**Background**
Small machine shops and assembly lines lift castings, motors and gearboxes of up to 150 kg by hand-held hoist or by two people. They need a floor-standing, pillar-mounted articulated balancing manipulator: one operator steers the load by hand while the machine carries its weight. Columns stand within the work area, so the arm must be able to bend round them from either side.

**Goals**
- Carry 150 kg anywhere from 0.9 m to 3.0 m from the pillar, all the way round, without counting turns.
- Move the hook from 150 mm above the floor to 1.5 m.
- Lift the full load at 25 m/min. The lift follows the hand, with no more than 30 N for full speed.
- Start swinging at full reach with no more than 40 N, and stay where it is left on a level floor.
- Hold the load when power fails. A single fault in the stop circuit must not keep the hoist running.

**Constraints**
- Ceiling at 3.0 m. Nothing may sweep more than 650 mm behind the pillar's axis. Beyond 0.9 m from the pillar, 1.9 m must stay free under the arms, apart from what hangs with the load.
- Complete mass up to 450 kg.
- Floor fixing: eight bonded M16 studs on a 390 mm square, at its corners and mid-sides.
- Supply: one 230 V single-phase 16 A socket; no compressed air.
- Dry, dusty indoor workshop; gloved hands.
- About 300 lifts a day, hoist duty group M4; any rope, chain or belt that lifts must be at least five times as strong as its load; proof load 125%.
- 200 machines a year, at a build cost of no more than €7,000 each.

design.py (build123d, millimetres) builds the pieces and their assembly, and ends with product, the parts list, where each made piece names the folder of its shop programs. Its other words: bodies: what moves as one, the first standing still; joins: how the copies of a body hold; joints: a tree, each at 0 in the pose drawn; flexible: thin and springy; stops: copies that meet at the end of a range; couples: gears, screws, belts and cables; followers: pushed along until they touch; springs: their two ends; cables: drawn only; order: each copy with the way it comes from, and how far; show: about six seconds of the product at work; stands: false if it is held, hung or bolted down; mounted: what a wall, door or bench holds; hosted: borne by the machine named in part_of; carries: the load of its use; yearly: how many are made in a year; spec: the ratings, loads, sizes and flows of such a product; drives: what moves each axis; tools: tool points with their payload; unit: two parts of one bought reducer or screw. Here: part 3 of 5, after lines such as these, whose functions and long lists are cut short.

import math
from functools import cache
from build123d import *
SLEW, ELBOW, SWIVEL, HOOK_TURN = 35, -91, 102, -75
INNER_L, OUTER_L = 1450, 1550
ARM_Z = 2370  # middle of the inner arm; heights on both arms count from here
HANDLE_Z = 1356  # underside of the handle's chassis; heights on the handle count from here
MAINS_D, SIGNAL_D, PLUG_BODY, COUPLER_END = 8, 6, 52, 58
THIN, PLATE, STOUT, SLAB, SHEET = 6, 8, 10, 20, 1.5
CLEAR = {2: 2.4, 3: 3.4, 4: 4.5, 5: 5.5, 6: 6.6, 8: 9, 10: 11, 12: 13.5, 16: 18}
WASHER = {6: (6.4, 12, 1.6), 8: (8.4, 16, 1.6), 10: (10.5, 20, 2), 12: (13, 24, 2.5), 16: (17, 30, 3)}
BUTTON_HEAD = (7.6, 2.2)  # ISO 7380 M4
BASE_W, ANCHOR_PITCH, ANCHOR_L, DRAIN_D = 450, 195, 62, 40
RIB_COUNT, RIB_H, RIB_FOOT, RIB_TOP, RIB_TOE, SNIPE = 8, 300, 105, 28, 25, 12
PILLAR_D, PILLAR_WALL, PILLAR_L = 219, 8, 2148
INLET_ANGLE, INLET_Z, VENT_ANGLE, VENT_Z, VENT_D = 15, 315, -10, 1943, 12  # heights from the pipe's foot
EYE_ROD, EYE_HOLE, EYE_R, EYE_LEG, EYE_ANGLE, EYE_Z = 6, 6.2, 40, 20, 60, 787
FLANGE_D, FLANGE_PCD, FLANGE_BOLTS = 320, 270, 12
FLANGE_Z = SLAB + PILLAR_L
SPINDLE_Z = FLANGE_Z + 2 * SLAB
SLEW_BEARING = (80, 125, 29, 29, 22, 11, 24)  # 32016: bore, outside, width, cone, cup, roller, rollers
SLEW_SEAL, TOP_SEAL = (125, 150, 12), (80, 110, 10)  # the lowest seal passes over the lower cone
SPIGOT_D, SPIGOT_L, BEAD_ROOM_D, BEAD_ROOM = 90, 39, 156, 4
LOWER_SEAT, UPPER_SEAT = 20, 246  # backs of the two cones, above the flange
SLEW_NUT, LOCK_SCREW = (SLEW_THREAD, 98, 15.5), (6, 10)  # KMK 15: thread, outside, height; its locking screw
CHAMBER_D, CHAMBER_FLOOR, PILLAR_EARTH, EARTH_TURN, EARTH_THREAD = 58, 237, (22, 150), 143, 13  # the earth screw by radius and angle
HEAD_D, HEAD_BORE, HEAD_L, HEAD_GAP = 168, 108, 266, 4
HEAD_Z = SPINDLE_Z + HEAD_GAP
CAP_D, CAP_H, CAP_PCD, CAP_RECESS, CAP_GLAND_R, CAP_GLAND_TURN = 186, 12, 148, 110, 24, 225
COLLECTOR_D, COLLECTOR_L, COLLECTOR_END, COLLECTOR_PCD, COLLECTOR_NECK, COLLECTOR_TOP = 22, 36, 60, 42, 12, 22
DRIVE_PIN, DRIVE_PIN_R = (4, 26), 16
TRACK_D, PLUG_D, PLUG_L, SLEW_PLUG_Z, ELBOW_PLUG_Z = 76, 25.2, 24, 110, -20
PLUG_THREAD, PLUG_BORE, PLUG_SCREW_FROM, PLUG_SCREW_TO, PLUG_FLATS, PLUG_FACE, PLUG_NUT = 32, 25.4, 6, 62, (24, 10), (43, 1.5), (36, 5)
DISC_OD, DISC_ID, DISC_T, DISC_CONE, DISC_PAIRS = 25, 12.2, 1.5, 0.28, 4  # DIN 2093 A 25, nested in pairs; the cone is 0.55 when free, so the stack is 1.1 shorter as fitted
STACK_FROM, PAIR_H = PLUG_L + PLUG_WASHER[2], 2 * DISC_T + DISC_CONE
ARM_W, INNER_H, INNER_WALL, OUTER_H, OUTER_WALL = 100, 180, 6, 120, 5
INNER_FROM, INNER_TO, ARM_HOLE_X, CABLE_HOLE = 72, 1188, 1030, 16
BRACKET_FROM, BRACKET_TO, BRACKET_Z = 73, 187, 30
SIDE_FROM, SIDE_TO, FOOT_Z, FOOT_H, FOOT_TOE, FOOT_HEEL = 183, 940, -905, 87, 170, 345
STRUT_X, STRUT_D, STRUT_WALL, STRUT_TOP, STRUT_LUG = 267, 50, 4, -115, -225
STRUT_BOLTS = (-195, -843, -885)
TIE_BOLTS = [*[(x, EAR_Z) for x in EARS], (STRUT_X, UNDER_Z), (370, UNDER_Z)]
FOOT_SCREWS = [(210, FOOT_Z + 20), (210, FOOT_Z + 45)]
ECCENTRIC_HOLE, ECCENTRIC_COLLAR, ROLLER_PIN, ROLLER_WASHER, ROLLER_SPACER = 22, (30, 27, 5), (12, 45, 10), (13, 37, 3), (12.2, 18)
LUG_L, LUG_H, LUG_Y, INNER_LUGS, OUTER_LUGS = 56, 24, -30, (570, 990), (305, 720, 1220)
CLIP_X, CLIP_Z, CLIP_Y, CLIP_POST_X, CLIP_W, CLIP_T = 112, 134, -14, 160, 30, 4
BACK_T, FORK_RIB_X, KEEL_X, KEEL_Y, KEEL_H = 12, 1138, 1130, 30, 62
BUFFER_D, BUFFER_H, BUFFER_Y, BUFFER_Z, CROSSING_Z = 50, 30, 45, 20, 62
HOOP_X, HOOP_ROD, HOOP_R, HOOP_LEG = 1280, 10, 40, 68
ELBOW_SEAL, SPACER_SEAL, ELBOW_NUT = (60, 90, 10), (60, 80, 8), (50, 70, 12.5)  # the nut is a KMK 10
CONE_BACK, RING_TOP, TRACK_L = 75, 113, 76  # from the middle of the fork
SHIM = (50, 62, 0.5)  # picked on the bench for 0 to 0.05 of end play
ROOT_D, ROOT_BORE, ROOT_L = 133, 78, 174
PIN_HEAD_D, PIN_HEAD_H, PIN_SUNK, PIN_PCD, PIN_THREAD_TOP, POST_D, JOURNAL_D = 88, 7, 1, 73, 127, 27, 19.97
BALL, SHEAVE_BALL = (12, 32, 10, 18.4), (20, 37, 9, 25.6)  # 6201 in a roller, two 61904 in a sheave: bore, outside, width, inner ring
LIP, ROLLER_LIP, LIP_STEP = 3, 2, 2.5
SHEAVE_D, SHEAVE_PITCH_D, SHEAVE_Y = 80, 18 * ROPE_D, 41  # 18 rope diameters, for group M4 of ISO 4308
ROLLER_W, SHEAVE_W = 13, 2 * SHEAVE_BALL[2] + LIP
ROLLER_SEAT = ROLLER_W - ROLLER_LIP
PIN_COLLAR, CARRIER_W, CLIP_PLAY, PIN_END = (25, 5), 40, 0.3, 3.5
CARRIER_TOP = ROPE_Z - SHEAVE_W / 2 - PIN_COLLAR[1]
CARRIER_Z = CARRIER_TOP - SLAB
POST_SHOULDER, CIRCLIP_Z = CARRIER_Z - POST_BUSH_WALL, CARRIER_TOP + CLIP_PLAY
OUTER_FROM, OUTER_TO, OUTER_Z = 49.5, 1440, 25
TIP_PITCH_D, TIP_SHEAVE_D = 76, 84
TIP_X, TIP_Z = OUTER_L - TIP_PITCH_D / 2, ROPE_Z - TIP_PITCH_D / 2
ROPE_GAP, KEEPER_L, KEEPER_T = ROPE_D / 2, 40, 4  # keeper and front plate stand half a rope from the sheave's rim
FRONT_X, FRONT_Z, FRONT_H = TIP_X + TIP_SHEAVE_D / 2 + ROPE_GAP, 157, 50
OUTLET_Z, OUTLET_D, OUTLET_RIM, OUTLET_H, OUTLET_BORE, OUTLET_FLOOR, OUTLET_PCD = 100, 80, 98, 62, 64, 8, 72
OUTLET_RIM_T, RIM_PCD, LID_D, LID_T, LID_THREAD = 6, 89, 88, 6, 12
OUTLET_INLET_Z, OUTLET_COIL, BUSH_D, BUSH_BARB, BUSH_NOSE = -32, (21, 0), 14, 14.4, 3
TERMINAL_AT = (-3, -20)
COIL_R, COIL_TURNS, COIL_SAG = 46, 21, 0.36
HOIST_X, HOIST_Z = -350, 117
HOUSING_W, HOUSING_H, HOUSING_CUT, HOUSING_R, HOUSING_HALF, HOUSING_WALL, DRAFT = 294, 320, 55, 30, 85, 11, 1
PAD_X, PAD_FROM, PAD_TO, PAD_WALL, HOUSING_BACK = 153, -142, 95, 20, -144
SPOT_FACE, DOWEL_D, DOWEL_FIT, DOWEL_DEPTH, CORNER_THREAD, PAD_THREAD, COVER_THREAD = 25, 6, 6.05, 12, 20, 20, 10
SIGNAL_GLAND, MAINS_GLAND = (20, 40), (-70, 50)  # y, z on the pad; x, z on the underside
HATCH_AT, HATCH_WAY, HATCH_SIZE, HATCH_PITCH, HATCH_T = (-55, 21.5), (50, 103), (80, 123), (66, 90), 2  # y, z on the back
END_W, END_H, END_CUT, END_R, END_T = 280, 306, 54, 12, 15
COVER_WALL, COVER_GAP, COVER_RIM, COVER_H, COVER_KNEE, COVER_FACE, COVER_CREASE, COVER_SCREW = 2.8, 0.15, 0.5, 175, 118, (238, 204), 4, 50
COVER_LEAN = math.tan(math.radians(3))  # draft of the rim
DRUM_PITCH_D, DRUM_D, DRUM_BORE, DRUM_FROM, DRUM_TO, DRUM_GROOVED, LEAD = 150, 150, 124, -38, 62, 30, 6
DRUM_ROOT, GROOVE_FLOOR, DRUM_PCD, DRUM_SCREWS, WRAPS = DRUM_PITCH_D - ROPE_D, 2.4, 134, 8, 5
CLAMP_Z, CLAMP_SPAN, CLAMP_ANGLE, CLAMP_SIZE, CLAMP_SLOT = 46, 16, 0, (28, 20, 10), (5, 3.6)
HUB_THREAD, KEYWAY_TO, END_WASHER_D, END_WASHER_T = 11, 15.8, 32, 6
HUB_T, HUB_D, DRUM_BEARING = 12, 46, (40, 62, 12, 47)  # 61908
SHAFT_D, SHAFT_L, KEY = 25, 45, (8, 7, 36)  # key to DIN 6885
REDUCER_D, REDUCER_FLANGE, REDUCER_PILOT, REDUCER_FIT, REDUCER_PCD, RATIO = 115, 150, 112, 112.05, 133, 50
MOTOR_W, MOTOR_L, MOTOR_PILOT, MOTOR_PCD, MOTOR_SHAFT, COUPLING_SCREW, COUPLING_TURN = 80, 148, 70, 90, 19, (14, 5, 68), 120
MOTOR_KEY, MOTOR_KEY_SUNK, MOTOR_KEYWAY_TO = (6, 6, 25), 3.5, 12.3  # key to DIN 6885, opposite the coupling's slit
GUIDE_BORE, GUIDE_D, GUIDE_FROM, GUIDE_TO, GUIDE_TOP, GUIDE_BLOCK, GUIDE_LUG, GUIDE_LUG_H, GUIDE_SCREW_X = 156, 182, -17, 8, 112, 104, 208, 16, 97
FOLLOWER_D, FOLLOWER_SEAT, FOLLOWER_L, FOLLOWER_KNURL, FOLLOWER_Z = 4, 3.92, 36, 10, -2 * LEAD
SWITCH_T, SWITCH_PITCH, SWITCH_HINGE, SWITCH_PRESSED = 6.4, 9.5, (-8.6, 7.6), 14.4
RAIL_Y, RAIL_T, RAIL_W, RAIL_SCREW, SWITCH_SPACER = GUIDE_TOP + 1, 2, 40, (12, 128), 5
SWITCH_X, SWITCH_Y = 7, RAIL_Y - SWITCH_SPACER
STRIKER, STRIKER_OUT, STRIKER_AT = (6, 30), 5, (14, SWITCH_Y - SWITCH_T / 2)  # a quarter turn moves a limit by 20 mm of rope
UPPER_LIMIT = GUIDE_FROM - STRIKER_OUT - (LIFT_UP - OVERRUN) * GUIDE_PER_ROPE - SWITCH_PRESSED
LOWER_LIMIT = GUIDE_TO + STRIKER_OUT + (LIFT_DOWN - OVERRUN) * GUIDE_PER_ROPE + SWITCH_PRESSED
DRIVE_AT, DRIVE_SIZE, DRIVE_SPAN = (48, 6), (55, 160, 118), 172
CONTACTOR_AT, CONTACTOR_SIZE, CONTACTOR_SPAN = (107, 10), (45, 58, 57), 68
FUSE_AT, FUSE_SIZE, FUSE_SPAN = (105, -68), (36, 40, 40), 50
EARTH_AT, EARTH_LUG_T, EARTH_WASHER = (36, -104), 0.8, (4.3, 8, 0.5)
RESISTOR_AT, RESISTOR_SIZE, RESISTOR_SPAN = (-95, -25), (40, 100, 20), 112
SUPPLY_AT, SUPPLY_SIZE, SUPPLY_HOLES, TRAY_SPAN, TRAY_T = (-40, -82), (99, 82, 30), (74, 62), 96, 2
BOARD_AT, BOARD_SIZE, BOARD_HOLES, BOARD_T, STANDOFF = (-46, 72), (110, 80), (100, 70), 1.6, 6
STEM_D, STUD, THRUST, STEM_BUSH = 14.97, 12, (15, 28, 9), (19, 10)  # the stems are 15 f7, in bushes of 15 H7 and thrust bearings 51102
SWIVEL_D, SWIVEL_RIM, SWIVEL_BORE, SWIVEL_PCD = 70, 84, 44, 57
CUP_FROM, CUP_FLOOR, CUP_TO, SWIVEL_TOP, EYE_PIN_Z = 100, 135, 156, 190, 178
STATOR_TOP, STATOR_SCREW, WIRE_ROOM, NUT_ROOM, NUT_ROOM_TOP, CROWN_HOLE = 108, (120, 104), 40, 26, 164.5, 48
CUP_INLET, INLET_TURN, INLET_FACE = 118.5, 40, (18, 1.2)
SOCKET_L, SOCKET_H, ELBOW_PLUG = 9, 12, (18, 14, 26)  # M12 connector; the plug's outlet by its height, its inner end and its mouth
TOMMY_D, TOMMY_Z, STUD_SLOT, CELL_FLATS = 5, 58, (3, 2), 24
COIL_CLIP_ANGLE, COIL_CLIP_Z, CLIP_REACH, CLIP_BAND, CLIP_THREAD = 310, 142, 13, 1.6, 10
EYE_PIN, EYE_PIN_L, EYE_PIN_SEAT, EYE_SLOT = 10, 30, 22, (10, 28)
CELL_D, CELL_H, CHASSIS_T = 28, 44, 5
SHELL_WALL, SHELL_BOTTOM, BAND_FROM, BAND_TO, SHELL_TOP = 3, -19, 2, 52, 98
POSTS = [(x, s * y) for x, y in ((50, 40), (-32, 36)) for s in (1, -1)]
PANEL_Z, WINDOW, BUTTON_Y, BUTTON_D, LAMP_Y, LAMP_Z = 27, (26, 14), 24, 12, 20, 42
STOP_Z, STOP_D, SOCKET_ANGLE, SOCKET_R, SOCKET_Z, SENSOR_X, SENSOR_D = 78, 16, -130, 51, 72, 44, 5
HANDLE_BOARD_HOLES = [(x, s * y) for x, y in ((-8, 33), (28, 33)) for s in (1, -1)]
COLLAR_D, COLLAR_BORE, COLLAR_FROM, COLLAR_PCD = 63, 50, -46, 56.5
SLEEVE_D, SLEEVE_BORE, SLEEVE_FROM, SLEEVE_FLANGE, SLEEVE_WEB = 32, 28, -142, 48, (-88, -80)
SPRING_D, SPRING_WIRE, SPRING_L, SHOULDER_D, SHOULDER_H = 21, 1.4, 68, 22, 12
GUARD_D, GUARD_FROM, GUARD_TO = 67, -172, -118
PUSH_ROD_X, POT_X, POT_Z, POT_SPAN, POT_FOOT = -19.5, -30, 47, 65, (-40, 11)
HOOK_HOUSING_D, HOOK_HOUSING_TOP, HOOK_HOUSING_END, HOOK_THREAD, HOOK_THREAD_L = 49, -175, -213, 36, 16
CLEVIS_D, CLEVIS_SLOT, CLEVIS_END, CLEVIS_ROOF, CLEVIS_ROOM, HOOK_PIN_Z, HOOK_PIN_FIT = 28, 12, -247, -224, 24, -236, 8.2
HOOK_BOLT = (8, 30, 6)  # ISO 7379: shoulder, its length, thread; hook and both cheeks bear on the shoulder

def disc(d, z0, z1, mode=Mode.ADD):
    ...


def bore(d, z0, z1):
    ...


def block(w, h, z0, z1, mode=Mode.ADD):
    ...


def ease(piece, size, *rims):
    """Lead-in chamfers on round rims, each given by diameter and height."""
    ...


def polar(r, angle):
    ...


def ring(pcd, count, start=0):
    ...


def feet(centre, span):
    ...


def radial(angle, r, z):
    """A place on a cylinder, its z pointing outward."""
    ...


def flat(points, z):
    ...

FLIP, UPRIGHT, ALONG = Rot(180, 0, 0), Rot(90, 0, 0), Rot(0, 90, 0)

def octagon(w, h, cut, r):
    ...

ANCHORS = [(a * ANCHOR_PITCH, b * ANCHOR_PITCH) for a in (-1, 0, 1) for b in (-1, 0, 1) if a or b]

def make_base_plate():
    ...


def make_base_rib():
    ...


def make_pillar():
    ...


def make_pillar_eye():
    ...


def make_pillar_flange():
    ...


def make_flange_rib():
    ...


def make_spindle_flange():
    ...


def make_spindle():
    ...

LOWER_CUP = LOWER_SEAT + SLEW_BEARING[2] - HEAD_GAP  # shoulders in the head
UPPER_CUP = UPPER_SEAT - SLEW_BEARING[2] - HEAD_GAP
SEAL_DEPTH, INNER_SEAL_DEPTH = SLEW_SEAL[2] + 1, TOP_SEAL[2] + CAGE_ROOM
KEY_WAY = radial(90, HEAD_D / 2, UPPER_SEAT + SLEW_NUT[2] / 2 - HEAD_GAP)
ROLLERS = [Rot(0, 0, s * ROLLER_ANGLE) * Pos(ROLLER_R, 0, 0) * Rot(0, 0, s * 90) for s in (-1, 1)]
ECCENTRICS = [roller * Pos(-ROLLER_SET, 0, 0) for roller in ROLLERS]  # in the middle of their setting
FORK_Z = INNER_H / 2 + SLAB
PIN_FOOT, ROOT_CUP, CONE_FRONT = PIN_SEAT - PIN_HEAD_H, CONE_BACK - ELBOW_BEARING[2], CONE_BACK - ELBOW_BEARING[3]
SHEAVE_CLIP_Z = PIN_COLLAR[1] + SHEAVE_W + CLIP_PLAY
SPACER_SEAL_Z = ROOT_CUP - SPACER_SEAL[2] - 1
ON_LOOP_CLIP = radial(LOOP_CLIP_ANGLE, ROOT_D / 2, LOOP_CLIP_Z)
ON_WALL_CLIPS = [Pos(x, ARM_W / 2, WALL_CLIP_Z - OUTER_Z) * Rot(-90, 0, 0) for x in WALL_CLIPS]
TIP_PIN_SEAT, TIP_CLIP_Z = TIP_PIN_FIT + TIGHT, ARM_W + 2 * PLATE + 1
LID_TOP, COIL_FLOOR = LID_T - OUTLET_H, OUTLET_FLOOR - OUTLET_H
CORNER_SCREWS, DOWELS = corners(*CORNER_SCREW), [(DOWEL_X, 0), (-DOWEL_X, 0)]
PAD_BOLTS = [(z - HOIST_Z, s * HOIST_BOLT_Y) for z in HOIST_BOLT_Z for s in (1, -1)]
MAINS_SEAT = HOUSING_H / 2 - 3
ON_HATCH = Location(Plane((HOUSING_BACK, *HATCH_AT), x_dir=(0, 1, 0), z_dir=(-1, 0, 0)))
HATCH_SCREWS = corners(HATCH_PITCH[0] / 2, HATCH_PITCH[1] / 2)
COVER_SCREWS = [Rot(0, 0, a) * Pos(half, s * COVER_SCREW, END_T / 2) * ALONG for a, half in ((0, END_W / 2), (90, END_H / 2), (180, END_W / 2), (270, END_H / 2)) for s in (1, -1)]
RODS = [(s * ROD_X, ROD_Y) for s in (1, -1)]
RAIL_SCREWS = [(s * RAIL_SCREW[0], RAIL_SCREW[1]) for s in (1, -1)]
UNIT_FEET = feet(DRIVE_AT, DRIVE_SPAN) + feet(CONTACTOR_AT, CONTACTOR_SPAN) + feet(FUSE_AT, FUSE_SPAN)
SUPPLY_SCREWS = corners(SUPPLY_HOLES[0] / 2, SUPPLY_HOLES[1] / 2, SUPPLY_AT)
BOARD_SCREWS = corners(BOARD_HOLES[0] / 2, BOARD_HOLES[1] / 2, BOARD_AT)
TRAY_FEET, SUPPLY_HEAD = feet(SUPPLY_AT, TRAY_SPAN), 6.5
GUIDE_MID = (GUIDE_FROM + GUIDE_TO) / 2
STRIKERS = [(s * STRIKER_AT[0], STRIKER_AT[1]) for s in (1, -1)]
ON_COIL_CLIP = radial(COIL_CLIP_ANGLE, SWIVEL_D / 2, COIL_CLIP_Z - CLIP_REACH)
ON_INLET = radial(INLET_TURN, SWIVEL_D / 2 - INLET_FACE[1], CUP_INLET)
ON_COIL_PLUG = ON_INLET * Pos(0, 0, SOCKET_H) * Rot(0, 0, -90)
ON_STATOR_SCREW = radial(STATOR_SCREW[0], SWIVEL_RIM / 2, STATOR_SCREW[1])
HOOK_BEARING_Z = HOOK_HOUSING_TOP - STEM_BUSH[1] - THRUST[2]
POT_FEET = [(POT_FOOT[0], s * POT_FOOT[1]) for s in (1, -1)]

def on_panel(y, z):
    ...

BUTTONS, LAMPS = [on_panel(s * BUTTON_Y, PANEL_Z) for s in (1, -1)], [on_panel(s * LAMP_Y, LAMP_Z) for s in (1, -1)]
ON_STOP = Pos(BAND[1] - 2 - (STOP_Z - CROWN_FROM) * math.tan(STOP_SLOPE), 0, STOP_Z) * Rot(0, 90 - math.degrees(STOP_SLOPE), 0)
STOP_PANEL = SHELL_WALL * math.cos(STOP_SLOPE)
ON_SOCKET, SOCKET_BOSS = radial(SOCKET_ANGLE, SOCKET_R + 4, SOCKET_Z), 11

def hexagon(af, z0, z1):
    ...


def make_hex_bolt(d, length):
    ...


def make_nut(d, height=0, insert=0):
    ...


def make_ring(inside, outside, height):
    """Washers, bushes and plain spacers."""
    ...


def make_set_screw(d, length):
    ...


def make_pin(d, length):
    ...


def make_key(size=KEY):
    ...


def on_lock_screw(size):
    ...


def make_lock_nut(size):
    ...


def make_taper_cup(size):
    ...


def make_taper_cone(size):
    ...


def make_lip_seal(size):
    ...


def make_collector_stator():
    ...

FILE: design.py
def make_mains_coupler():
    with BuildPart() as coupler:
        disc(22, -COUPLER_END, COUPLER_END)
        disc(29, -46, 46)
        for s in (1, -1):
            disc(32, 14 * s, 46 * s)
            ease(coupler, 3, (32, 46 * s), (22, COUPLER_END * s))
    return coupler.part


def make_mains_plug():
    with BuildPart() as plug:
        disc(PLUG_BODY, 0, 70)
        Cone(PLUG_BODY / 2, 12, 30, rotation=(180, 0, 0), align=(Align.CENTER, Align.CENTER, Align.MIN))
        disc(43, 70, 106)
        bore(38, 72, 106)
        with PolarLocations(9, 3):
            disc(5, 72, 102)
    return plug.part


def make_motor_stator():
    with BuildPart() as stator:
        extrude(octagon(MOTOR_W, MOTOR_W, 3, 0), 10)
        extrude(octagon(MOTOR_W, MOTOR_W, 23, 0), MOTOR_L - 22)
        disc(MOTOR_W - 4, 0, MOTOR_L)  # encoder cap
        disc(MOTOR_PILOT - 0.03, -3, 0)
        with Locations((0, MOTOR_W / 2 + 10, MOTOR_L - 42)):
            with GridLocations(26, 0, 2, 1):  # power and brake; encoder
                Box(18, 22, 18)
                with Locations((0, 8)):
                    disc(20, -30, 10)
        bore(MOTOR_SHAFT + 0.1, -3, 12)
        bore(40.5, 12, 90)
        with PolarLocations(MOTOR_PCD / 2, 4, 45):
            bore(CLEAR[5], 0, 10)
    return stator.part


def make_motor_rotor():
    with BuildPart() as rotor:
        disc(MOTOR_SHAFT, -40, 14)
        disc(40, 12, 89)
        ease(rotor, 0.5, (MOTOR_SHAFT, -40))
        add(Rot(0, 0, COUPLING_TURN + 180) * Pos(MOTOR_SHAFT / 2 - MOTOR_KEY_SUNK, 0, -23) * ALONG * make_key(MOTOR_KEY))  # sold in the shaft
    return rotor.part


MOTOR_FACE = HOUSING_HALF + END_T
ON_COUPLING = Rot(0, 0, COUPLING_TURN) * Pos(*COUPLING_SCREW) * Rot(-90, 0, 0)  # faces the hatch


def make_reducer_case():
    with BuildPart() as case:
        disc(REDUCER_PILOT, HOUSING_HALF, MOTOR_FACE)
        disc(REDUCER_FLANGE, HOUSING_HALF - 12, HOUSING_HALF)
        disc(REDUCER_D, DRUM_FROM + 8, HOUSING_HALF)
        disc(80, DRUM_FROM + 4, 0)
        ease(case, 1, (REDUCER_PILOT, MOTOR_FACE), (REDUCER_D, DRUM_FROM + 8))
        bore(MOTOR_PILOT, MOTOR_FACE - 4, MOTOR_FACE)
        bore(40.2, 20, MOTOR_FACE)
        bore(80.2, DRUM_FROM + 16, 20)
        bore(35.1, DRUM_FROM, 0)
        with PolarLocations(REDUCER_PCD / 2, 6):
            bore(8, HOUSING_HALF - 12, HOUSING_HALF)
        with PolarLocations(MOTOR_PCD / 2, 4, 45):
            bore(5, MOTOR_FACE - 13, MOTOR_FACE)
        with Locations(ON_COUPLING):
            bore(8, 0, REDUCER_D / 2)  # for the key of the clamping hub
    return case.part


def make_reducer_input():
    with BuildPart() as pinion:
        disc(40, 20, MOTOR_FACE - 6)
        bore(MOTOR_SHAFT, MOTOR_FACE - 42, MOTOR_FACE)
        with Locations(Rot(0, 0, COUPLING_TURN) * Pos(15, 0)):
            block(14, 1.5, MOTOR_FACE - 42, MOTOR_FACE, Mode.SUBTRACT)  # the clamping hub's slit
        with Locations(Rot(0, 0, COUPLING_TURN + 180) * Pos(MOTOR_KEYWAY_TO / 2, 0)):
            block(MOTOR_KEYWAY_TO, MOTOR_KEY[0], MOTOR_FACE - 42, MOTOR_FACE, Mode.SUBTRACT)  # its keyway
        with Locations(ON_COUPLING):
            bore(7.5, 0, 20)
            bore(CLEAR[4], 0, -COUPLING_SCREW[1])
            bore(4, 0, -25)
    return pinion.part


KEY_AT = Pos(SHAFT_D / 2 - 4, 0, DRUM_FROM - SHAFT_L / 2) * ALONG


def make_reducer_output():
    end = DRUM_FROM - SHAFT_L
    with BuildPart() as carrier:
        disc(80, DRUM_FROM + 16, 19.5)
        disc(35, DRUM_FROM, 0)
        disc(SHAFT_D - 0.02, end, 0)
        ease(carrier, 0.5, (SHAFT_D - 0.02, end))
        bore(10, end, end + 22)
        add(KEY_AT * make_key(), mode=Mode.SUBTRACT)
    return carrier.part


def footed_unit(size, span):
    """A case with a foot at each end for an M4 screw."""
    with BuildPart() as unit:
        block(*size[:2], 0, size[2])
        block(size[0] / 2, span + 10, 0, 3)
        with Locations(*feet((0, 0), span)):
            bore(CLEAR[4], 0, 3)
    return unit.part


def make_servo_drive():
    w, length, h = DRIVE_SIZE
    with BuildPart() as drive:
        add(footed_unit((w, length, h - 12), DRIVE_SPAN))
        with Locations((w / 2 - 6, 0)):
            with GridLocations(0, 10, 1, 14):  # heat sink
                block(12, 6, 6, h - 30, Mode.SUBTRACT)
        with Locations((12, -35), (12, 35), (-12, -40), (-12, 40)):  # mains, motor, command, encoder
            block(14, 50, h - 12, h)
    return drive.part


def make_contactor():
    with BuildPart() as unit:
        add(footed_unit(CONTACTOR_SIZE, CONTACTOR_SPAN))
        with Locations(*feet((0, 0), CONTACTOR_SIZE[1] - 12)):
            block(CONTACTOR_SIZE[0], 12, CONTACTOR_SIZE[2] - 14, CONTACTOR_SIZE[2], Mode.SUBTRACT)
    return unit.part


def make_power_supply():
    length, w, h = SUPPLY_SIZE
    with BuildPart() as supply:
        block(length, w, 0, h)
        with Locations((-length / 2 + 8, 0)):
            block(16, w, h / 2, h, Mode.SUBTRACT)  # terminals
        with GridLocations(8, 8, 7, 8):
            bore(4, h - 1, h)
        with GridLocations(*SUPPLY_HOLES, 2, 2):
            bore(3, 0, 3)
    return supply.part


def make_terminal_strip():
    with BuildPart() as strip:
        block(32, 11, 0, 12)
        block(7, 11, 4, 12, Mode.SUBTRACT)
        bore(CLEAR[3], 0, 4)
    return strip.part


def make_switch_case():
    with BuildPart() as case:
        with Locations((0, 2.2)):
            block(19.8, 10.2, 0, SWITCH_T)
        with Locations((-8, -6), (0.8, -6), (8, -6)):
            block(0.5, 6.4, 1.6, 4.8)
        with GridLocations(SWITCH_PITCH, 0, 2, 1):
            bore(2.35, 0, SWITCH_T)
        with Locations(SWITCH_HINGE):
            bore(1.3, 1.3, 5.1)
    return case.part


def make_switch_lever():
    with BuildPart() as lever:
        disc(1.2, 1.4, 5)
        with Locations((8, 0)):
            block(16, 0.3, 1.4, 5)
        with Locations((16, 1.7)):
            block(2, 3.4, 1.4, 5)
        with Locations((16, 3.4)):
            disc(4.8, 1.4, 5)
    return lever.part


def make_rope_eye():
    with BuildPart() as eye:
        with Locations(ALONG):
            disc(22, -4.5, 4.5)
        disc(9, 8, 50)
        ease(eye, 1.5, (9, 50))
        with Locations(ALONG):
            bore(EYE_PIN + 0.2, -5, 5)
    return eye.part


def make_swivel_stator():
    with BuildPart() as stator:
        disc(SWIVEL_BORE - 0.2, -24, 0)
        bore(24.1, -24, 0)
    return stator.part


def make_swivel_rotor():
    with BuildPart() as rotor:
        disc(24, -36, -0.5)
        bore(THRUST[0], -36, 0)
        with Locations(radial(0, 12, -30)):
            bore(4, 0, -8)
    return rotor.part


def make_load_cell():
    with BuildPart() as cell:
        disc(CELL_D, 0, CELL_H)
        ease(cell, 2, (CELL_D, 0), (CELL_D, CELL_H))
        with GridLocations(2 * CELL_FLATS, 0, 2, 1):  # spanner flats at both ends
            block(CELL_FLATS, CELL_D, 0, 12, Mode.SUBTRACT)
            block(CELL_FLATS, CELL_D, CELL_H - 12, CELL_H, Mode.SUBTRACT)
        bore(STUD, 0, 18)
        bore(STUD, CELL_H - 18, CELL_H)
    return cell.part


def make_pot_body():
    with BuildPart() as body:
        block(73, 9, -1, 0)
        block(POT_SPAN - 4, 9, -7, 0)
        block(54, 7, -5.4, -1, Mode.SUBTRACT)
        block(50, 1.8, -1, 0, Mode.SUBTRACT)
        with GridLocations(POT_SPAN, 0, 2, 1):
            bore(3, -1, 0)
        with Locations((-28.5, 0), (25, 0), (29, 0)):
            block(0.8, 0.4, -10.5, -7)
    return body.part


def make_pot_lever():
    with BuildPart() as lever:
        block(8, 6.8, -3.5, -1.1)
        block(4, 1.2, -2, 15)
    return lever.part


def make_stop_body():
    with BuildPart() as body:
        disc(20, 0, 5)
        disc(STOP_D, -9.5, 0)
        block(11, 11, -28, -9.5)
        with GridLocations(6, 6, 2, 2):
            block(2.8, 0.5, -32, -28)
        bore(13.4, 0, 5)
    return body.part


def make_stop_head():
    with BuildPart() as head:
        disc(30, 13, 27)
        fillet(head.edges().sort_by(Axis.Z)[-1], 7)
        disc(13.2, 4, 13)
    return head.part


def make_panel_button():
    with BuildPart() as button:
        disc(BUTTON_D + 2, 0, 1.5)
        disc(BUTTON_D - 3, 0, 3)
        disc(BUTTON_D, -14, 0)
        with GridLocations(0, 5, 1, 2):
            block(2, 0.5, -18, -14)
    return button.part


def make_lamp():
    with BuildPart() as lamp:
        disc(3, 0, 5.16)
        fillet(lamp.edges().sort_by(Axis.Z)[-1], 1.4)
        disc(3.8, 0, 1)
        with GridLocations(2.5, 0, 2, 1):
            block(0.5, 0.5, -4, 0)
    return lamp.part


def make_display():
    with BuildPart() as display:
        block(WINDOW[1] + 6, WINDOW[0] + 4, -4, 0)
        block(WINDOW[1] - 0.6, WINDOW[0] - 0.6, 0, 1.5)
    return display.part


def make_side_socket():
    with BuildPart() as socket:
        disc(12, -15, 0)
        extrude(hexagon(15, 0, 4), 4)
        disc(13, 4, 10)
        bore(8.5, 4, 10)
    return socket.part


HOOK_SECTIONS = [(0, -7, 0, 12, 8), (-5, -19, -30, 13, 9), (-13, -32, -20, 16, 10), (-15.5, -45, 8, 17, 11), (-10, -55.5, 50, 17, 11),
                 (0, -59.5, 90, 15, 11), (11.5, -55.5, 135, 13, 9), (18, -45, 172, 10, 7), (20, -32, 178, 4, 4)]  # x, z, turn, depth, width


def make_hook():
    with BuildPart() as hook:
        for x, z, turn, depth, width in HOOK_SECTIONS:
            with BuildSketch(Plane(Pos(x, 0, z) * Rot(0, -turn, 0))):
                Ellipse(depth / 2, width / 2)
        loft()
        with Locations(UPRIGHT):
            disc(20, 0.5 - CLEVIS_SLOT / 2, CLEVIS_SLOT / 2 - 0.5)
            bore(8.4, -CLEVIS_SLOT, CLEVIS_SLOT)
    return hook.part


def make_hook_latch():
    with BuildPart() as latch:
        with BuildSketch(Plane.XZ):
            SlotArc(Edge.make_line((2, -14), (16.5, -34)), 1.6)
        extrude(amount=3, both=True)
        add(make_hook(), mode=Mode.SUBTRACT)
    return latch.part


HANDLE_DROP = HANDLE_Z - ARM_Z - OUTLET_Z
COIL_TOP, COIL_END = COIL_FLOOR + 22, HANDLE_DROP + CUP_INLET


def make_coiled_cable():
    """Hangs from the outlet's gland to the swivel's clip and plug; its own weight closes the turns toward the handle."""
    clip, clip_r, clip_z = SWIVEL + COIL_CLIP_ANGLE, SWIVEL_D / 2 + CLIP_BAND + SIGNAL_D / 2, HANDLE_DROP + COIL_CLIP_Z
    start, first = 70, -OUTLET_H - 26
    steps, sweep_angle = 8 * (COIL_TURNS + 1), 360 * COIL_TURNS + clip - 50 - start
    drop = lambda t: (1 - COIL_SAG) * t + COIL_SAG * (1 - (1 - t) ** 3)
    turns = [(*polar(COIL_R, start + sweep_angle * k / steps), first + (clip_z + 1 - first) * drop(k / steps)) for k in range(steps + 1)]
    leave, through = (*OUTLET_COIL, -OUTLET_H - 2), (*polar(1, clip + 90), 0)
    held = [Vector(*polar(clip_r, clip), clip_z) + Vector(through) * s for s in (-7, 7)]
    plug, (high, inner, mouth) = Pos(0, 0, HANDLE_DROP) * Rot(0, 0, SWIVEL) * ON_COIL_PLUG, ELBOW_PLUG
    swing, enter, end = [(plug * Pos(x, 0, z)).position for x, z in ((mouth + 18, high - 8), (mouth + 1, high), (inner, high))]
    with BuildPart() as coil:
        with BuildLine():
            Line((*OUTLET_COIL, COIL_TOP), leave)
            Spline(leave, (*polar(34, 28), first + 9), *turns, held[0], tangents=((0, 0, -1), through), tangent_scalars=(1, 1))
            Line(*held)
            Spline(held[1], swing + (0, 0, 5), enter, tangents=(through, (end - enter).normalized()), tangent_scalars=(1, 1))
            Line(enter, end)
        with BuildSketch(Plane.XY.offset(COIL_TOP)):
            with Locations(OUTLET_COIL):
                Circle(SIGNAL_D / 2 - 0.05)
        sweep(is_frenet=True)
    return coil.part


# ---- Where the pieces stand ----
def facing(origin, x, z):
    return Location(Plane(origin, x_dir=x, z_dir=z))


ACROSS, BACKWARD = Location(Plane.YZ), Rot(-90, 0, 0)
WORLD = Location()
ARM = Rot(0, 0, SLEW) * Pos(0, 0, ARM_Z)
HEAD = ARM * Pos(0, 0, HEAD_Z - ARM_Z)
FORK = ARM * Pos(INNER_L, 0, 0)
OUTER = FORK * Rot(0, 0, ELBOW)
OUTLET = OUTER * Pos(OUTER_L, 0, OUTLET_Z)
HANDLE = OUTER * Pos(OUTER_L, 0, HANDLE_Z - ARM_Z) * Rot(0, 0, SWIVEL)
HOOK = HANDLE * Rot(0, 0, HOOK_TURN)
HOIST = ARM * Pos(HOIST_X, 0, HOIST_Z) * UPRIGHT
FRONT, BACK = HOIST * Pos(0, 0, HOUSING_HALF), HOIST * Rot(0, 180, 0) * Pos(0, 0, HOUSING_HALF)
SPINDLE = Pos(0, 0, SPINDLE_Z)
CHEEK_Y, DOWN_Z = ARM_W / 2 + PLATE, -INNER_H / 2
CROSS_BOLTS = [*[ARM * Pos(x, 0, z) for x, z in TIE_BOLTS], *[ARM * Pos(STRUT_X, 0, z) for z in STRUT_BOLTS]]
AXLES = [ARM * Pos(0, 0, FOOT_Z) * roller for roller in ROLLERS]
UPPER_WHEELS = [axle * Pos(0, 0, ECCENTRIC_COLLAR[2] + LIP) for axle in AXLES]
LOWER_WHEELS = [axle * Pos(0, 0, -STOUT - ROLLER_WASHER[2] - LIP - BALL[2]) for axle in AXLES]
WHEELS, WHEEL_NAMES = UPPER_WHEELS + LOWER_WHEELS, ("near roller", "far roller", "near lower roller", "far lower roller")
CARRIER = FORK * Rot(0, 0, ELBOW / 2)
SHEAVE_PINS = [CARRIER * Pos(0, s * SHEAVE_Y, CARRIER_TOP) for s in (-1, 1)]
TIP_PIN = OUTER * Pos(TIP_X, -CHEEK_Y, TIP_Z) * BACKWARD
SHEAVES = [*[pin * Pos(0, 0, PIN_COLLAR[1]) for pin in SHEAVE_PINS], OUTER * Pos(TIP_X, SHEAVE_W / 2, TIP_Z) * UPRIGHT]
SHEAVE_NAMES = ("near sheave", "far sheave", "tip sheave")
SHEAVE_SEATS = [sheave * Pos(0, 0, z) for sheave in SHEAVES for z in (0, SHEAVE_W - SHEAVE_BALL[2])]
SLEW_SEATS = [SPINDLE * Pos(0, 0, LOWER_CUP + HEAD_GAP) * FLIP, SPINDLE * Pos(0, 0, UPPER_CUP + HEAD_GAP)]

LOCK_NUTS = [SPINDLE * Rot(0, 0, SLEW) * Pos(0, 0, UPPER_SEAT), FORK * Pos(0, 0, RING_TOP)]
CHAMBER = SPINDLE * Pos(0, 0, CHAMBER_FLOOR)
CAP_GLAND = HEAD * Pos(0, 0, HEAD_L + CAP_H) * Rot(0, 0, CAP_GLAND_TURN)
ELBOW_ENDS = [OUTER * FLIP, OUTER]
PLUGS = [HEAD * radial(90, TRACK_D / 2, SLEW_PLUG_Z), OUTER * radial(90, TRACK_D / 2, ELBOW_PLUG_Z)]
DISCS = [Pos(0, 0, STACK_FROM + k * PAIR_H + z) * (Pos(0, 0, DISC_T + DISC_CONE) * FLIP if k % 2 else WORLD) for k in range(DISC_PAIRS) for z in (0, DISC_T)]
LOOP_CLIPS = [OUTER * ON_LOOP_CLIP, *[OUTER * Pos(0, 0, OUTER_Z) * clip for clip in ON_WALL_CLIPS]]
SWITCHES = [HOIST * facing((s * SWITCH_X, SWITCH_Y, z), (s, 0, 0), (0, -1, 0)) for s, z in ((1, UPPER_LIMIT), (-1, LOWER_LIMIT))]
SWITCH_HOLES = [switch * Pos(s * SWITCH_PITCH / 2, 0, 0) for switch in SWITCHES for s in (1, -1)]
HOIST_SOCKET = HOIST * Pos(PAD_X, *SIGNAL_GLAND) * ALONG
HOIST_PLUG = HOIST_SOCKET * Pos(0, 0, SOCKET_H) * Rot(0, 0, 90)
LEVER_FREE = 12.5
THRUSTS = [HANDLE * Pos(0, 0, CUP_FLOOR), HANDLE * Pos(0, 0, HOOK_BEARING_Z + THRUST[2]) * FLIP]
STEM_ENDS = [thrust * Pos(0, 0, THRUST[2]) for thrust in THRUSTS]
POT = HANDLE * Pos(POT_X, 0, POT_Z) * ALONG
COUPLER = ARM * Pos(-225, -100, -197) * Rot(0, 42, 0)
MAINS_PLUG = facing((-20, 330, PLUG_BODY / 2), (0, 0, 1), (-0.2, 1, 0))
INLET = radial(INLET_ANGLE, PILLAR_D / 2, SLAB + INLET_Z)
SWIVEL_RING = HANDLE * Pos(0, 0, STATOR_TOP)
EARTHS = [BACK * Pos(*EARTH_AT, END_T), CHAMBER * Rot(0, 0, PILLAR_EARTH[1]) * Pos(PILLAR_EARTH[0], 0, 0) * Rot(0, 0, EARTH_TURN)]
HATCH = HOIST * ON_HATCH
CLAMP = HOIST * radial(CLAMP_ANGLE, DRUM_ROOT / 2 - 0.1, CLAMP_Z)
HOOK_PIN = HOOK * Pos(0, 0, HOOK_PIN_Z)
HOOK_SHOULDER = HOOK_PIN * Pos(0, CLEVIS_D / 2 - HOOK_BOLT[1], 0) * UPRIGHT

AT = {
    "Base plate": [WORLD],
    "Pillar": [Pos(0, 0, SLAB)],
    "Base rib": [Rot(0, 0, 360 * (k + 0.5) / RIB_COUNT) * Pos(PILLAR_D / 2, STOUT / 2, SLAB) * UPRIGHT for k in range(RIB_COUNT)],
    "Pillar flange": [Pos(0, 0, FLANGE_Z)],
    "Flange rib": [Rot(0, 0, 360 * (k + 0.5) / FLANGE_BOLTS) * Pos(PILLAR_D / 2, PLATE / 2, FLANGE_Z) * UPRIGHT for k in range(FLANGE_BOLTS)],
    "Pillar eye": [radial(EYE_ANGLE, PILLAR_D / 2 - PILLAR_WALL, SLAB + EYE_Z)],
    "Anchor": flat(ANCHORS, 0),
    "Anchor washer": flat(ANCHORS, SLAB),
    "Anchor nut": flat(ANCHORS, SLAB + WASHER[16][2]),
    "Spindle flange": [Pos(0, 0, FLANGE_Z + SLAB)],
    "Spindle": [SPINDLE],
    "Flange washer": [p * FLIP for p in flat(ring(FLANGE_PCD, FLANGE_BOLTS), FLANGE_Z)],
    "Flange bolt": [p * FLIP for p in flat(ring(FLANGE_PCD, FLANGE_BOLTS), FLANGE_Z - WASHER[12][2])],
    "Slew cone": SLEW_SEATS,
    "Slew cup": SLEW_SEATS,
    "Slew seal": [HEAD * Pos(0, 0, SEAL_DEPTH - SLEW_SEAL[2])],
    "Top seal": [HEAD * Pos(0, 0, UPPER_CUP - INNER_SEAL_DEPTH)],
    "Track seal": [HEAD * Pos(0, 0, LOWER_CUP + INNER_SEAL_DEPTH - TOP_SEAL[2])],
    "Slew nut": [LOCK_NUTS[0]],
    "Locking screw": [nut * on_lock_screw(size) for nut, size in zip(LOCK_NUTS, (SLEW_NUT, ELBOW_NUT))],
    "Key plug": [HEAD * KEY_WAY],
    "Collector stator": [CHAMBER],
    "Collector rotor": [CHAMBER * Rot(0, 0, SLEW)],
    "Collector screw": [CHAMBER * p for p in flat(ring(COLLECTOR_PCD, 3), 3)],
    "Head": [HEAD],
    "Head cap": [HEAD * Pos(0, 0, HEAD_L)],
    "Cap screw": [HEAD * p for p in flat(ring(CAP_PCD, 4, 45), HEAD_L + CAP_H)],
    "Drive pin": [HEAD * Pos(DRIVE_PIN_R, 0, HEAD_L + CAP_H - 1 - DRIVE_PIN[1])],
    "Cap gland": [CAP_GLAND],
    "Friction plug": PLUGS,
    "Plug washer": [plug * Pos(0, 0, PLUG_L) for plug in PLUGS],
    "Disc spring": [plug * spring for plug in PLUGS for spring in DISCS],
    "Friction screw": PLUGS,
    "Friction nut": [plug * Pos(0, 0, (d - TRACK_D) / 2 - PLUG_FACE[1]) for plug, d in zip(PLUGS, (HEAD_D, ROOT_D))],
    "Inner arm": [ARM],
    "Arm gusset": [ARM * Pos(HEAD_D / 2, PLATE / 2, DOWN_Z) * UPRIGHT],
    "Hoist bracket": [ARM * Rot(0, 0, 180) * Pos(0, 0, BRACKET_Z)],
    "Bracket gusset": [ARM * Rot(0, 0, 180) * Pos(HEAD_D / 2, PLATE / 2, BRACKET_Z - OUTER_H / 2) * UPRIGHT],
    "Hoist plate": [ARM * Pos(-BRACKET_TO - STOUT, 0, BRACKET_Z) * ACROSS],
    "Side plate": [ARM * Pos(0, y, 0) * UPRIGHT for y in (-ARM_W / 2, CHEEK_Y)],
    "Tie spacer": [p * Pos(0, ARM_W / 2, 0) * UPRIGHT for p in CROSS_BOLTS],
    "Cross bolt": [p * Pos(0, -CHEEK_Y - WASHER[12][2], 0) * UPRIGHT for p in CROSS_BOLTS],
    "Head washer": [p * Pos(0, -CHEEK_Y, 0) * UPRIGHT for p in CROSS_BOLTS],
    "Nut washer": [p * Pos(0, CHEEK_Y, 0) * BACKWARD for p in CROSS_BOLTS],
    "Cross nut": [p * Pos(0, CHEEK_Y + WASHER[12][2], 0) * BACKWARD for p in CROSS_BOLTS],
    "Strut": [ARM * Pos(STRUT_X, 0, FOOT_Z)],
    "Foot plate": [ARM * Pos(0, 0, FOOT_Z - STOUT)],
    "Foot ear": [ARM * Pos(0, y, 0) * UPRIGHT for y in (PLATE - ARM_W / 2, ARM_W / 2)],
    "Foot screw": [ARM * Pos(x, s * CHEEK_Y, z) * turn for s, turn in ((-1, UPRIGHT), (1, BACKWARD)) for x, z in FOOT_SCREWS],
    "Eccentric bush": [ARM * Pos(0, 0, FOOT_Z) * eccentric for eccentric in ECCENTRICS],
    "Brace roller": [wheel * Pos(0, 0, BALL[2] - ROLLER_SEAT) for wheel in WHEELS],  # each hangs on its bearing by its lip
    "Roller screw": [wheel * Pos(0, 0, BALL[2]) for wheel in UPPER_WHEELS],
    "Roller washer": [axle * Pos(0, 0, -STOUT) * FLIP for axle in AXLES],
    "Roller nut": [wheel * Pos(0, 0, -LIP) * FLIP for wheel in LOWER_WHEELS],
    "Wheel bearing inner": WHEELS,
    "Wheel bearing outer": WHEELS,
    "Bearing spacer": [wheel * Pos(0, 0, z) for wheels, z in ((UPPER_WHEELS, -LIP), (LOWER_WHEELS, BALL[2]), (LOWER_WHEELS, -LIP)) for wheel in wheels],
    "Cable lug": [*[ARM * Pos(x, LUG_Y + THIN, INNER_H / 2) * UPRIGHT for x in INNER_LUGS], *[OUTER * Pos(x, LUG_Y, OUTER_Z + OUTER_H / 2) * UPRIGHT for x in OUTER_LUGS]],
    "Clip post": [ARM * facing((CLIP_POST_X, CLIP_Y, CLIP_Z), (-1, 0, 0), (0, -1, 0))],
    "Cable clip": [ARM * Pos(CLIP_X, CLIP_Y, CLIP_Z)],
    "Clip screw": [ARM * Pos(CLIP_X, CLIP_Y, CLIP_Z + CLIP_BAND)],
    "Clip nut": [ARM * Pos(CLIP_X, CLIP_Y, CLIP_Z - CLIP_T) * FLIP],
    "Cable grommet": [ARM * Pos(ARM_HOLE_X, 0, INNER_H / 2 - INNER_WALL)],
    "Back plate": [ARM * Pos(INNER_TO, 0, 0) * ACROSS],
    "Upper fork plate": [FORK * Pos(0, 0, INNER_H / 2)],
    "Lower fork plate": [FORK * Pos(0, 0, -FORK_Z)],
    "Fork rib": [ARM * Pos(FORK_RIB_X, 0, 0) * ACROSS * Rot(0, 0, a) * Pos(ARM_W / 2, 0, 0) for a in (0, 180)],
    "Keel": [ARM * Pos(KEEL_X, s * KEEL_Y + PLATE / 2, -FORK_Z) * UPRIGHT for s in (-1, 1)],
    "Rope hoop": [ARM * Pos(HOOP_X, 0, FORK_Z) * Rot(0, 0, 90)],
    "Buffer": [ARM * Pos(INNER_TO + BACK_T, s * BUFFER_Y, BUFFER_Z) * ALONG for s in (-1, 1)],
    "Elbow pin": [FORK],
    "Pin screw": [FORK * p * FLIP for p in flat(ring(PIN_PCD, 3), PIN_FOOT)],
    "Elbow ring": [FORK],
    "Elbow shim": [FORK * Pos(0, 0, CONE_FRONT - SHIM[2])],
    "Cone spacer": [FORK],
    "Elbow cone": [e * Pos(0, 0, ROOT_CUP) for e in ELBOW_ENDS],
    "Elbow cup": [e * Pos(0, 0, ROOT_CUP) for e in ELBOW_ENDS],
    "Elbow seal": [e * Pos(0, 0, ROOT_L / 2 - 0.5) * FLIP for e in ELBOW_ENDS],
    "Spacer seal": [e * Pos(0, 0, SPACER_SEAL_Z) for e in ELBOW_ENDS],
    "Elbow nut": [LOCK_NUTS[1]],
    "Sheave carrier": [CARRIER * Pos(0, 0, CARRIER_Z)],
    "Post bush": [CARRIER * Pos(0, 0, CARRIER_Z) * FLIP],
    "Post circlip": [CARRIER * Pos(0, 0, CIRCLIP_Z)],
    "Elbow sheave": SHEAVES[:2],
    "Sheave pin": SHEAVE_PINS,
    "Sheave bearing inner": SHEAVE_SEATS,
    "Sheave bearing outer": SHEAVE_SEATS,
    "Sheave circlip": [*[pin * Pos(0, 0, SHEAVE_CLIP_Z) for pin in SHEAVE_PINS], TIP_PIN * Pos(0, 0, TIP_CLIP_Z)],
    "Elbow root": [OUTER],
    "Loop clip": LOOP_CLIPS,
    "Loop clip screw": [clip * Pos(0, 0, CLIP_BAND) for clip in LOOP_CLIPS],
    "Outer arm": [OUTER * Pos(0, 0, OUTER_Z)],
    "Outer gusset": [OUTER * Pos(ROOT_D / 2, PLATE / 2, OUTER_Z - OUTER_H / 2) * UPRIGHT],
    "Arm end plate": [OUTER * Pos(OUTER_TO, 0, OUTER_Z) * ACROSS],
    "Tip cheek": [OUTER * Pos(TIP_X, y, TIP_Z) * UPRIGHT for y in (-ARM_W / 2, CHEEK_Y)],
    "Outlet plate": [OUTLET],
    "Tip front plate": [OUTER * Pos(FRONT_X, 0, FRONT_Z) * ACROSS],
    "Rope keeper": [OUTER * Pos(TIP_X, 0, TIP_Z + TIP_SHEAVE_D / 2 + ROPE_GAP)],
    "Tip sheave": SHEAVES[2:],
    "Tip spacer": [SHEAVES[2] * FLIP, SHEAVES[2] * Pos(0, 0, SHEAVE_W)],
    "Tip pin": [TIP_PIN],
    "Rope outlet": [OUTLET],
    "Rim screw": [OUTLET * p * FLIP for p in flat(ring(RIM_PCD, 4, 45), -OUTLET_RIM_T)],
    "Outlet lid": [OUTLET],
    "Rope bush": [OUTLET * Pos(0, 0, COIL_FLOOR)],
    "Outlet screw": [OUTLET * p * FLIP for p in flat(ring(OUTLET_PCD, 4, 45), -OUTLET_H)],
    "Terminal strip": [OUTLET * Pos(*TERMINAL_AT, COIL_FLOOR)],
    "Outlet pan screw": [OUTLET * Pos(*TERMINAL_AT, COIL_FLOOR + 4)],
    "Switch case": SWITCHES,
    "Switch lever": [s * Location((*SWITCH_HINGE, 0), LEVER_FREE) for s in SWITCHES],
    "Switch screw": [hole * Pos(0, 0, SWITCH_T) for hole in SWITCH_HOLES],
    "Switch spacer": [hole * FLIP for hole in SWITCH_HOLES],
    "Coiled cable": [OUTLET],
    "Hoist housing": [HOIST],
    "Hatch": [HATCH],
    "Hatch screw": [HATCH * p for p in flat(HATCH_SCREWS, HATCH_T)],
    "Hoist bolt": [HOIST * Pos(PAD_X + STOUT + WASHER[10][2], y, z) * ALONG for y, z in PAD_BOLTS],
    "Hoist washer": [HOIST * Pos(PAD_X + STOUT, y, z) * ALONG for y, z in PAD_BOLTS],
    "Mains gland": [INLET, HOIST * Pos(MAINS_GLAND[0], -MAINS_SEAT, MAINS_GLAND[1]) * UPRIGHT, SPINDLE * Pos(0, 0, -SPIGOT_L) * FLIP],
    "Signal gland": [ARM * Pos(INNER_TO + BACK_T, 0, CROSSING_Z) * ALONG, OUTLET * radial(180, OUTLET_D / 2, OUTLET_INLET_Z), OUTLET * Pos(*OUTLET_COIL, COIL_FLOOR)],
    "Signal socket": [HOIST_SOCKET, HANDLE * ON_INLET],
    "Signal plug": [HOIST_PLUG, HANDLE * ON_COIL_PLUG],
    "Mains plug": [MAINS_PLUG],
    "Mains coupler": [COUPLER],
    "Motor plate": [FRONT],
    "Bearing plate": [BACK],
    "Plate dowel": [end * p for end in (FRONT, BACK) for p in flat(DOWELS, -DOWEL_DEPTH)],
    "Plate screw": [end * p for end in (FRONT, BACK) for p in flat(CORNER_SCREWS, END_T)],
    "Hoist cover": [FRONT, BACK],
    "Cover screw": [end * p * Pos(0, 0, COVER_GAP + COVER_WALL + (END_T + BUTTON_HEAD[0]) / 2 * COVER_LEAN) for end in (FRONT, BACK) for p in COVER_SCREWS],
    "Motor stator": [HOIST * Pos(0, 0, MOTOR_FACE)],
    "Motor rotor": [HOIST * Pos(0, 0, MOTOR_FACE)],
    "Motor screw": [HOIST * p for p in flat(ring(MOTOR_PCD, 4, 45), MOTOR_FACE + 10)],
    "Reducer case": [HOIST],
    "Reducer input": [HOIST],
    "Coupling screw": [HOIST * ON_COUPLING],
    "Reducer output": [HOIST],
    "Reducer screw": [FRONT * p for p in flat(ring(REDUCER_PCD, 6), END_T)],
    "Drum key": [HOIST * KEY_AT],
    "Drum": [HOIST],
    "Drum hub": [HOIST],
    "Hub screw": [HOIST * p * FLIP for p in flat(ring(DRUM_PCD, DRUM_SCREWS), DRUM_FROM - HUB_T)],
    "End washer": [BACK],
    "End screw": [BACK * Pos(0, 0, END_WASHER_T)],
    "Drum bearing inner": [BACK],
    "Drum bearing outer": [BACK],
    "Rope clamp": [CLAMP],
    "Clamp screw": [CLAMP * Pos(s * CLAMP_SPAN / 2, 0, CLAMP_SIZE[2]) for s in (1, -1)],
    "Upper guide": [HOIST],
    "Lower guide": [HOIST],
    "Guide pin": [HOIST * Pos(0, DRUM_ROOT / 2 + 0.3, FOLLOWER_Z) * BACKWARD],
    "Guide screw": [HOIST * Pos(s * GUIDE_SCREW_X, -GUIDE_LUG_H, GUIDE_MID) * UPRIGHT for s in (1, -1)],
    "Limit screw": [HOIST * Pos(*STRIKERS[0], GUIDE_FROM - STRIKER_OUT + STRIKER[1]), HOIST * Pos(*STRIKERS[1], GUIDE_TO + STRIKER_OUT - STRIKER[1]) * FLIP],
    "Guide rod": [HOIST * p for p in flat(RODS, 0)],
    "Switch rail": [HOIST * facing((0, RAIL_Y, HOUSING_HALF), (0, 0, -1), (1, 0, 0))],
    "Rail screw": [FRONT * p * FLIP for p in flat(RAIL_SCREWS, -RAIL_T)],
    "Servo drive": [BACK * Pos(*DRIVE_AT, END_T)],
    "Contactor": [BACK * Pos(*CONTACTOR_AT, END_T)],
    "Fuse terminal": [BACK * Pos(*FUSE_AT, END_T)],
    "Braking resistor": [FRONT * Pos(*RESISTOR_AT, END_T)],
    "Unit screw": [*[BACK * p for p in flat(UNIT_FEET, END_T + 3)], *[FRONT * p for p in flat(feet(RESISTOR_AT, RESISTOR_SPAN), END_T + 3)], *[BACK * p for p in flat(TRAY_FEET, END_T + TRAY_T)]],
    "Earth lug": EARTHS,
    "Earth washer": [e * Pos(0, 0, EARTH_LUG_T) for e in EARTHS],
    "Earth screw": [e * Pos(0, 0, EARTH_LUG_T + EARTH_WASHER[2]) for e in EARTHS],
    "Supply tray": [BACK * Pos(*SUPPLY_AT, END_T)],
    "Power supply": [BACK * Pos(*SUPPLY_AT, END_T + TRAY_T)],
    "Supply screw": [BACK * p * FLIP for p in flat(SUPPLY_SCREWS, END_T)],
    "Control board": [BACK * Pos(*BOARD_AT, END_T + STANDOFF)],
    "Board spacer": [*[BACK * p for p in flat(BOARD_SCREWS, END_T)], *[HANDLE * p for p in flat(HANDLE_BOARD_HOLES, CHASSIS_T)]],
    "Board screw": [*[BACK * p for p in flat(BOARD_SCREWS, END_T + STANDOFF + BOARD_T)], *[HANDLE * p for p in flat(HANDLE_BOARD_HOLES, CHASSIS_T + STANDOFF + BOARD_T)]],
    "Rope eye": [HANDLE * Pos(0, 0, EYE_PIN_Z)],
    "Eye screw": [HANDLE * radial(0, EYE_PIN_SEAT, EYE_PIN_Z)],
    "Swivel cap": [HANDLE],
    "Swivel cup": [HANDLE],
    "Swivel screw": [HANDLE * p for p in flat(ring(SWIVEL_PCD, 4, 45), SWIVEL_TOP)],
    "Coil clip": [HANDLE * ON_COIL_CLIP * Rot(0, 0, -90)],
    "Coil clip screw": [HANDLE * ON_COIL_CLIP * Pos(0, 0, CLIP_BAND)],
    "Stem bush": [HANDLE * Pos(0, 0, z - STEM_BUSH[1]) for z in (CUP_FLOOR, HOOK_HOUSING_TOP)],
    "Thrust seat": THRUSTS,
    "Thrust runner": THRUSTS,
    "Swivel stator": [SWIVEL_RING],
    "Swivel rotor": [SWIVEL_RING],
    "Rotor screw": [SWIVEL_RING * radial(0, STEM_D / 2 + 4, -30)],
    "Stator screw": [HANDLE * ON_STATOR_SCREW * Pos(0, 0, -0.1)],
    "Swivel shaft": [HANDLE],
    "Load cell": [HANDLE * Pos(0, 0, CHASSIS_T)],
    "Main shaft": [HANDLE],
    "Chassis": [HANDLE],
    "Chassis screw": [HANDLE * p for p in flat(ring(COLLAR_PCD, 4, 45), CHASSIS_T)],
    "Lower shell": [HANDLE],
    "Handle band": [HANDLE],
    "Upper shell": [HANDLE],
    "Shell insert": [HANDLE * p * FLIP for p in flat(POSTS, BAND_TO)],
    "Shell screw": [HANDLE * p * FLIP for p in flat(POSTS, BAND_FROM - 3)],
    "Handle board": [HANDLE * Pos(0, 0, CHASSIS_T + STANDOFF)],
    "Pot bracket": [HANDLE * facing((POT_X + SHEET, 0, CHASSIS_T), (-1, 0, 0), (0, 1, 0))],
    "Bracket screw": [HANDLE * p for p in flat(POT_FEET, CHASSIS_T + SHEET)],
    "Pot body": [POT],
    "Pot lever": [POT],
    "Pot screw": [POT * Pos(s * POT_SPAN / 2, 0, SHEET) for s in (1, -1)],
    "Stop body": [HANDLE * ON_STOP],
    "Stop head": [HANDLE * ON_STOP],
    "Stop nut": [HANDLE * ON_STOP * Pos(0, 0, -STOP_PANEL) * FLIP],
    "Panel button": [HANDLE * p for p in BUTTONS],
    "Panel nut": [*[HANDLE * p * Pos(0, 0, -SHELL_WALL) * FLIP for p in BUTTONS], HANDLE * ON_SOCKET * Pos(0, 0, -SOCKET_BOSS) * FLIP],
    "Fault lamp": [HANDLE * LAMPS[0] * Pos(0, 0, -SHELL_WALL - 1)],
    "Float lamp": [HANDLE * LAMPS[1] * Pos(0, 0, -SHELL_WALL - 1)],
    "Display": [HANDLE * on_panel(0, PANEL_Z) * Pos(0, 0, -SHELL_WALL)],
    "Hand sensor": [HANDLE * Pos(SENSOR_X, 0, SHELL_BOTTOM - 1)],
    "Tool socket": [HANDLE * ON_SOCKET],
    "Grip collar": [HANDLE],
    "Grip sleeve": [HANDLE],
    "Sleeve bush": [HANDLE * Pos(0, 0, SLEEVE_WEB[0])],
    "Grip": [HANDLE * Pos(0, 0, SLEEVE_FROM)],
    "Push rod": [HANDLE * Pos(PUSH_ROD_X, 0, 0)],
    "Grip spring": [HANDLE * Pos(0, 0, z) for z in (SLEEVE_WEB[0] - SPRING_L, SLEEVE_WEB[1])],
    "Hand guard": [HANDLE],
    "Guard clip": [HANDLE * Pos(0, 0, GUARD_FROM - 1.3)],
    "Hook housing": [HOOK],
    "Stem washer": STEM_ENDS,
    "Stem nut": [end * Pos(0, 0, WASHER[12][2]) for end in STEM_ENDS],
    "Hook clevis": [HOOK],
    "Hook": [HOOK_PIN],
    "Hook latch": [HOOK_PIN],
    "Hook bolt": [HOOK_PIN * Pos(0, CLEVIS_D / 2, 0) * BACKWARD],
    "Hook washer": [HOOK_SHOULDER],
    "Hook nut": [HOOK_SHOULDER * Pos(0, 0, WASHER[6][2])],
}


def placed(name, piece):
    return [place * piece for place in AT[name]]


if __name__ == "__main__":
    assembly = Compound(children=[
        *placed("Base plate", make_base_plate()),  # Base plate
        *placed("Pillar", make_pillar()),  # Pillar
        *placed("Base rib", make_base_rib()),  # Base rib
        *placed("Pillar flange", make_pillar_flange()),  # Pillar flange
        *placed("Flange rib", make_flange_rib()),  # Flange rib
        *placed("Pillar eye", make_pillar_eye()),  # Pillar eye
        *placed("Anchor", make_pin(16, ANCHOR_L)),  # Anchor
        *placed("Anchor washer", make_ring(*WASHER[16])),  # Anchor washer
        *placed("Anchor nut", make_nut(16)),  # Anchor nut
        *placed("Spindle flange", make_spindle_flange()),  # Spindle flange
        *placed("Spindle", make_spindle()),  # Spindle
        *placed("Flange washer", make_ring(*WASHER[12])),  # Flange washer
        *placed("Flange bolt", make_hex_bolt(12, 40)),  # Flange bolt
        *placed("Slew cone", make_taper_cone(SLEW_BEARING)),  # Slew cone
        *placed("Slew cup", make_taper_cup(SLEW_BEARING)),  # Slew cup
        *placed("Slew seal", make_lip_seal(SLEW_SEAL)),  # Slew seal
        *placed("Top seal", make_lip_seal(TOP_SEAL)),  # Top seal
        *placed("Track seal", make_lip_seal(TOP_SEAL)),  # Track seal
        *placed("Slew nut", make_lock_nut(SLEW_NUT)),  # Slew nut
        *placed("Locking screw", make_set_screw(*LOCK_SCREW)),  # Locking screw
        *placed("Key plug", make_set_screw(8, 10)),  # Key plug
        *placed("Collector stator", make_collector_stator()),  # Collector stator
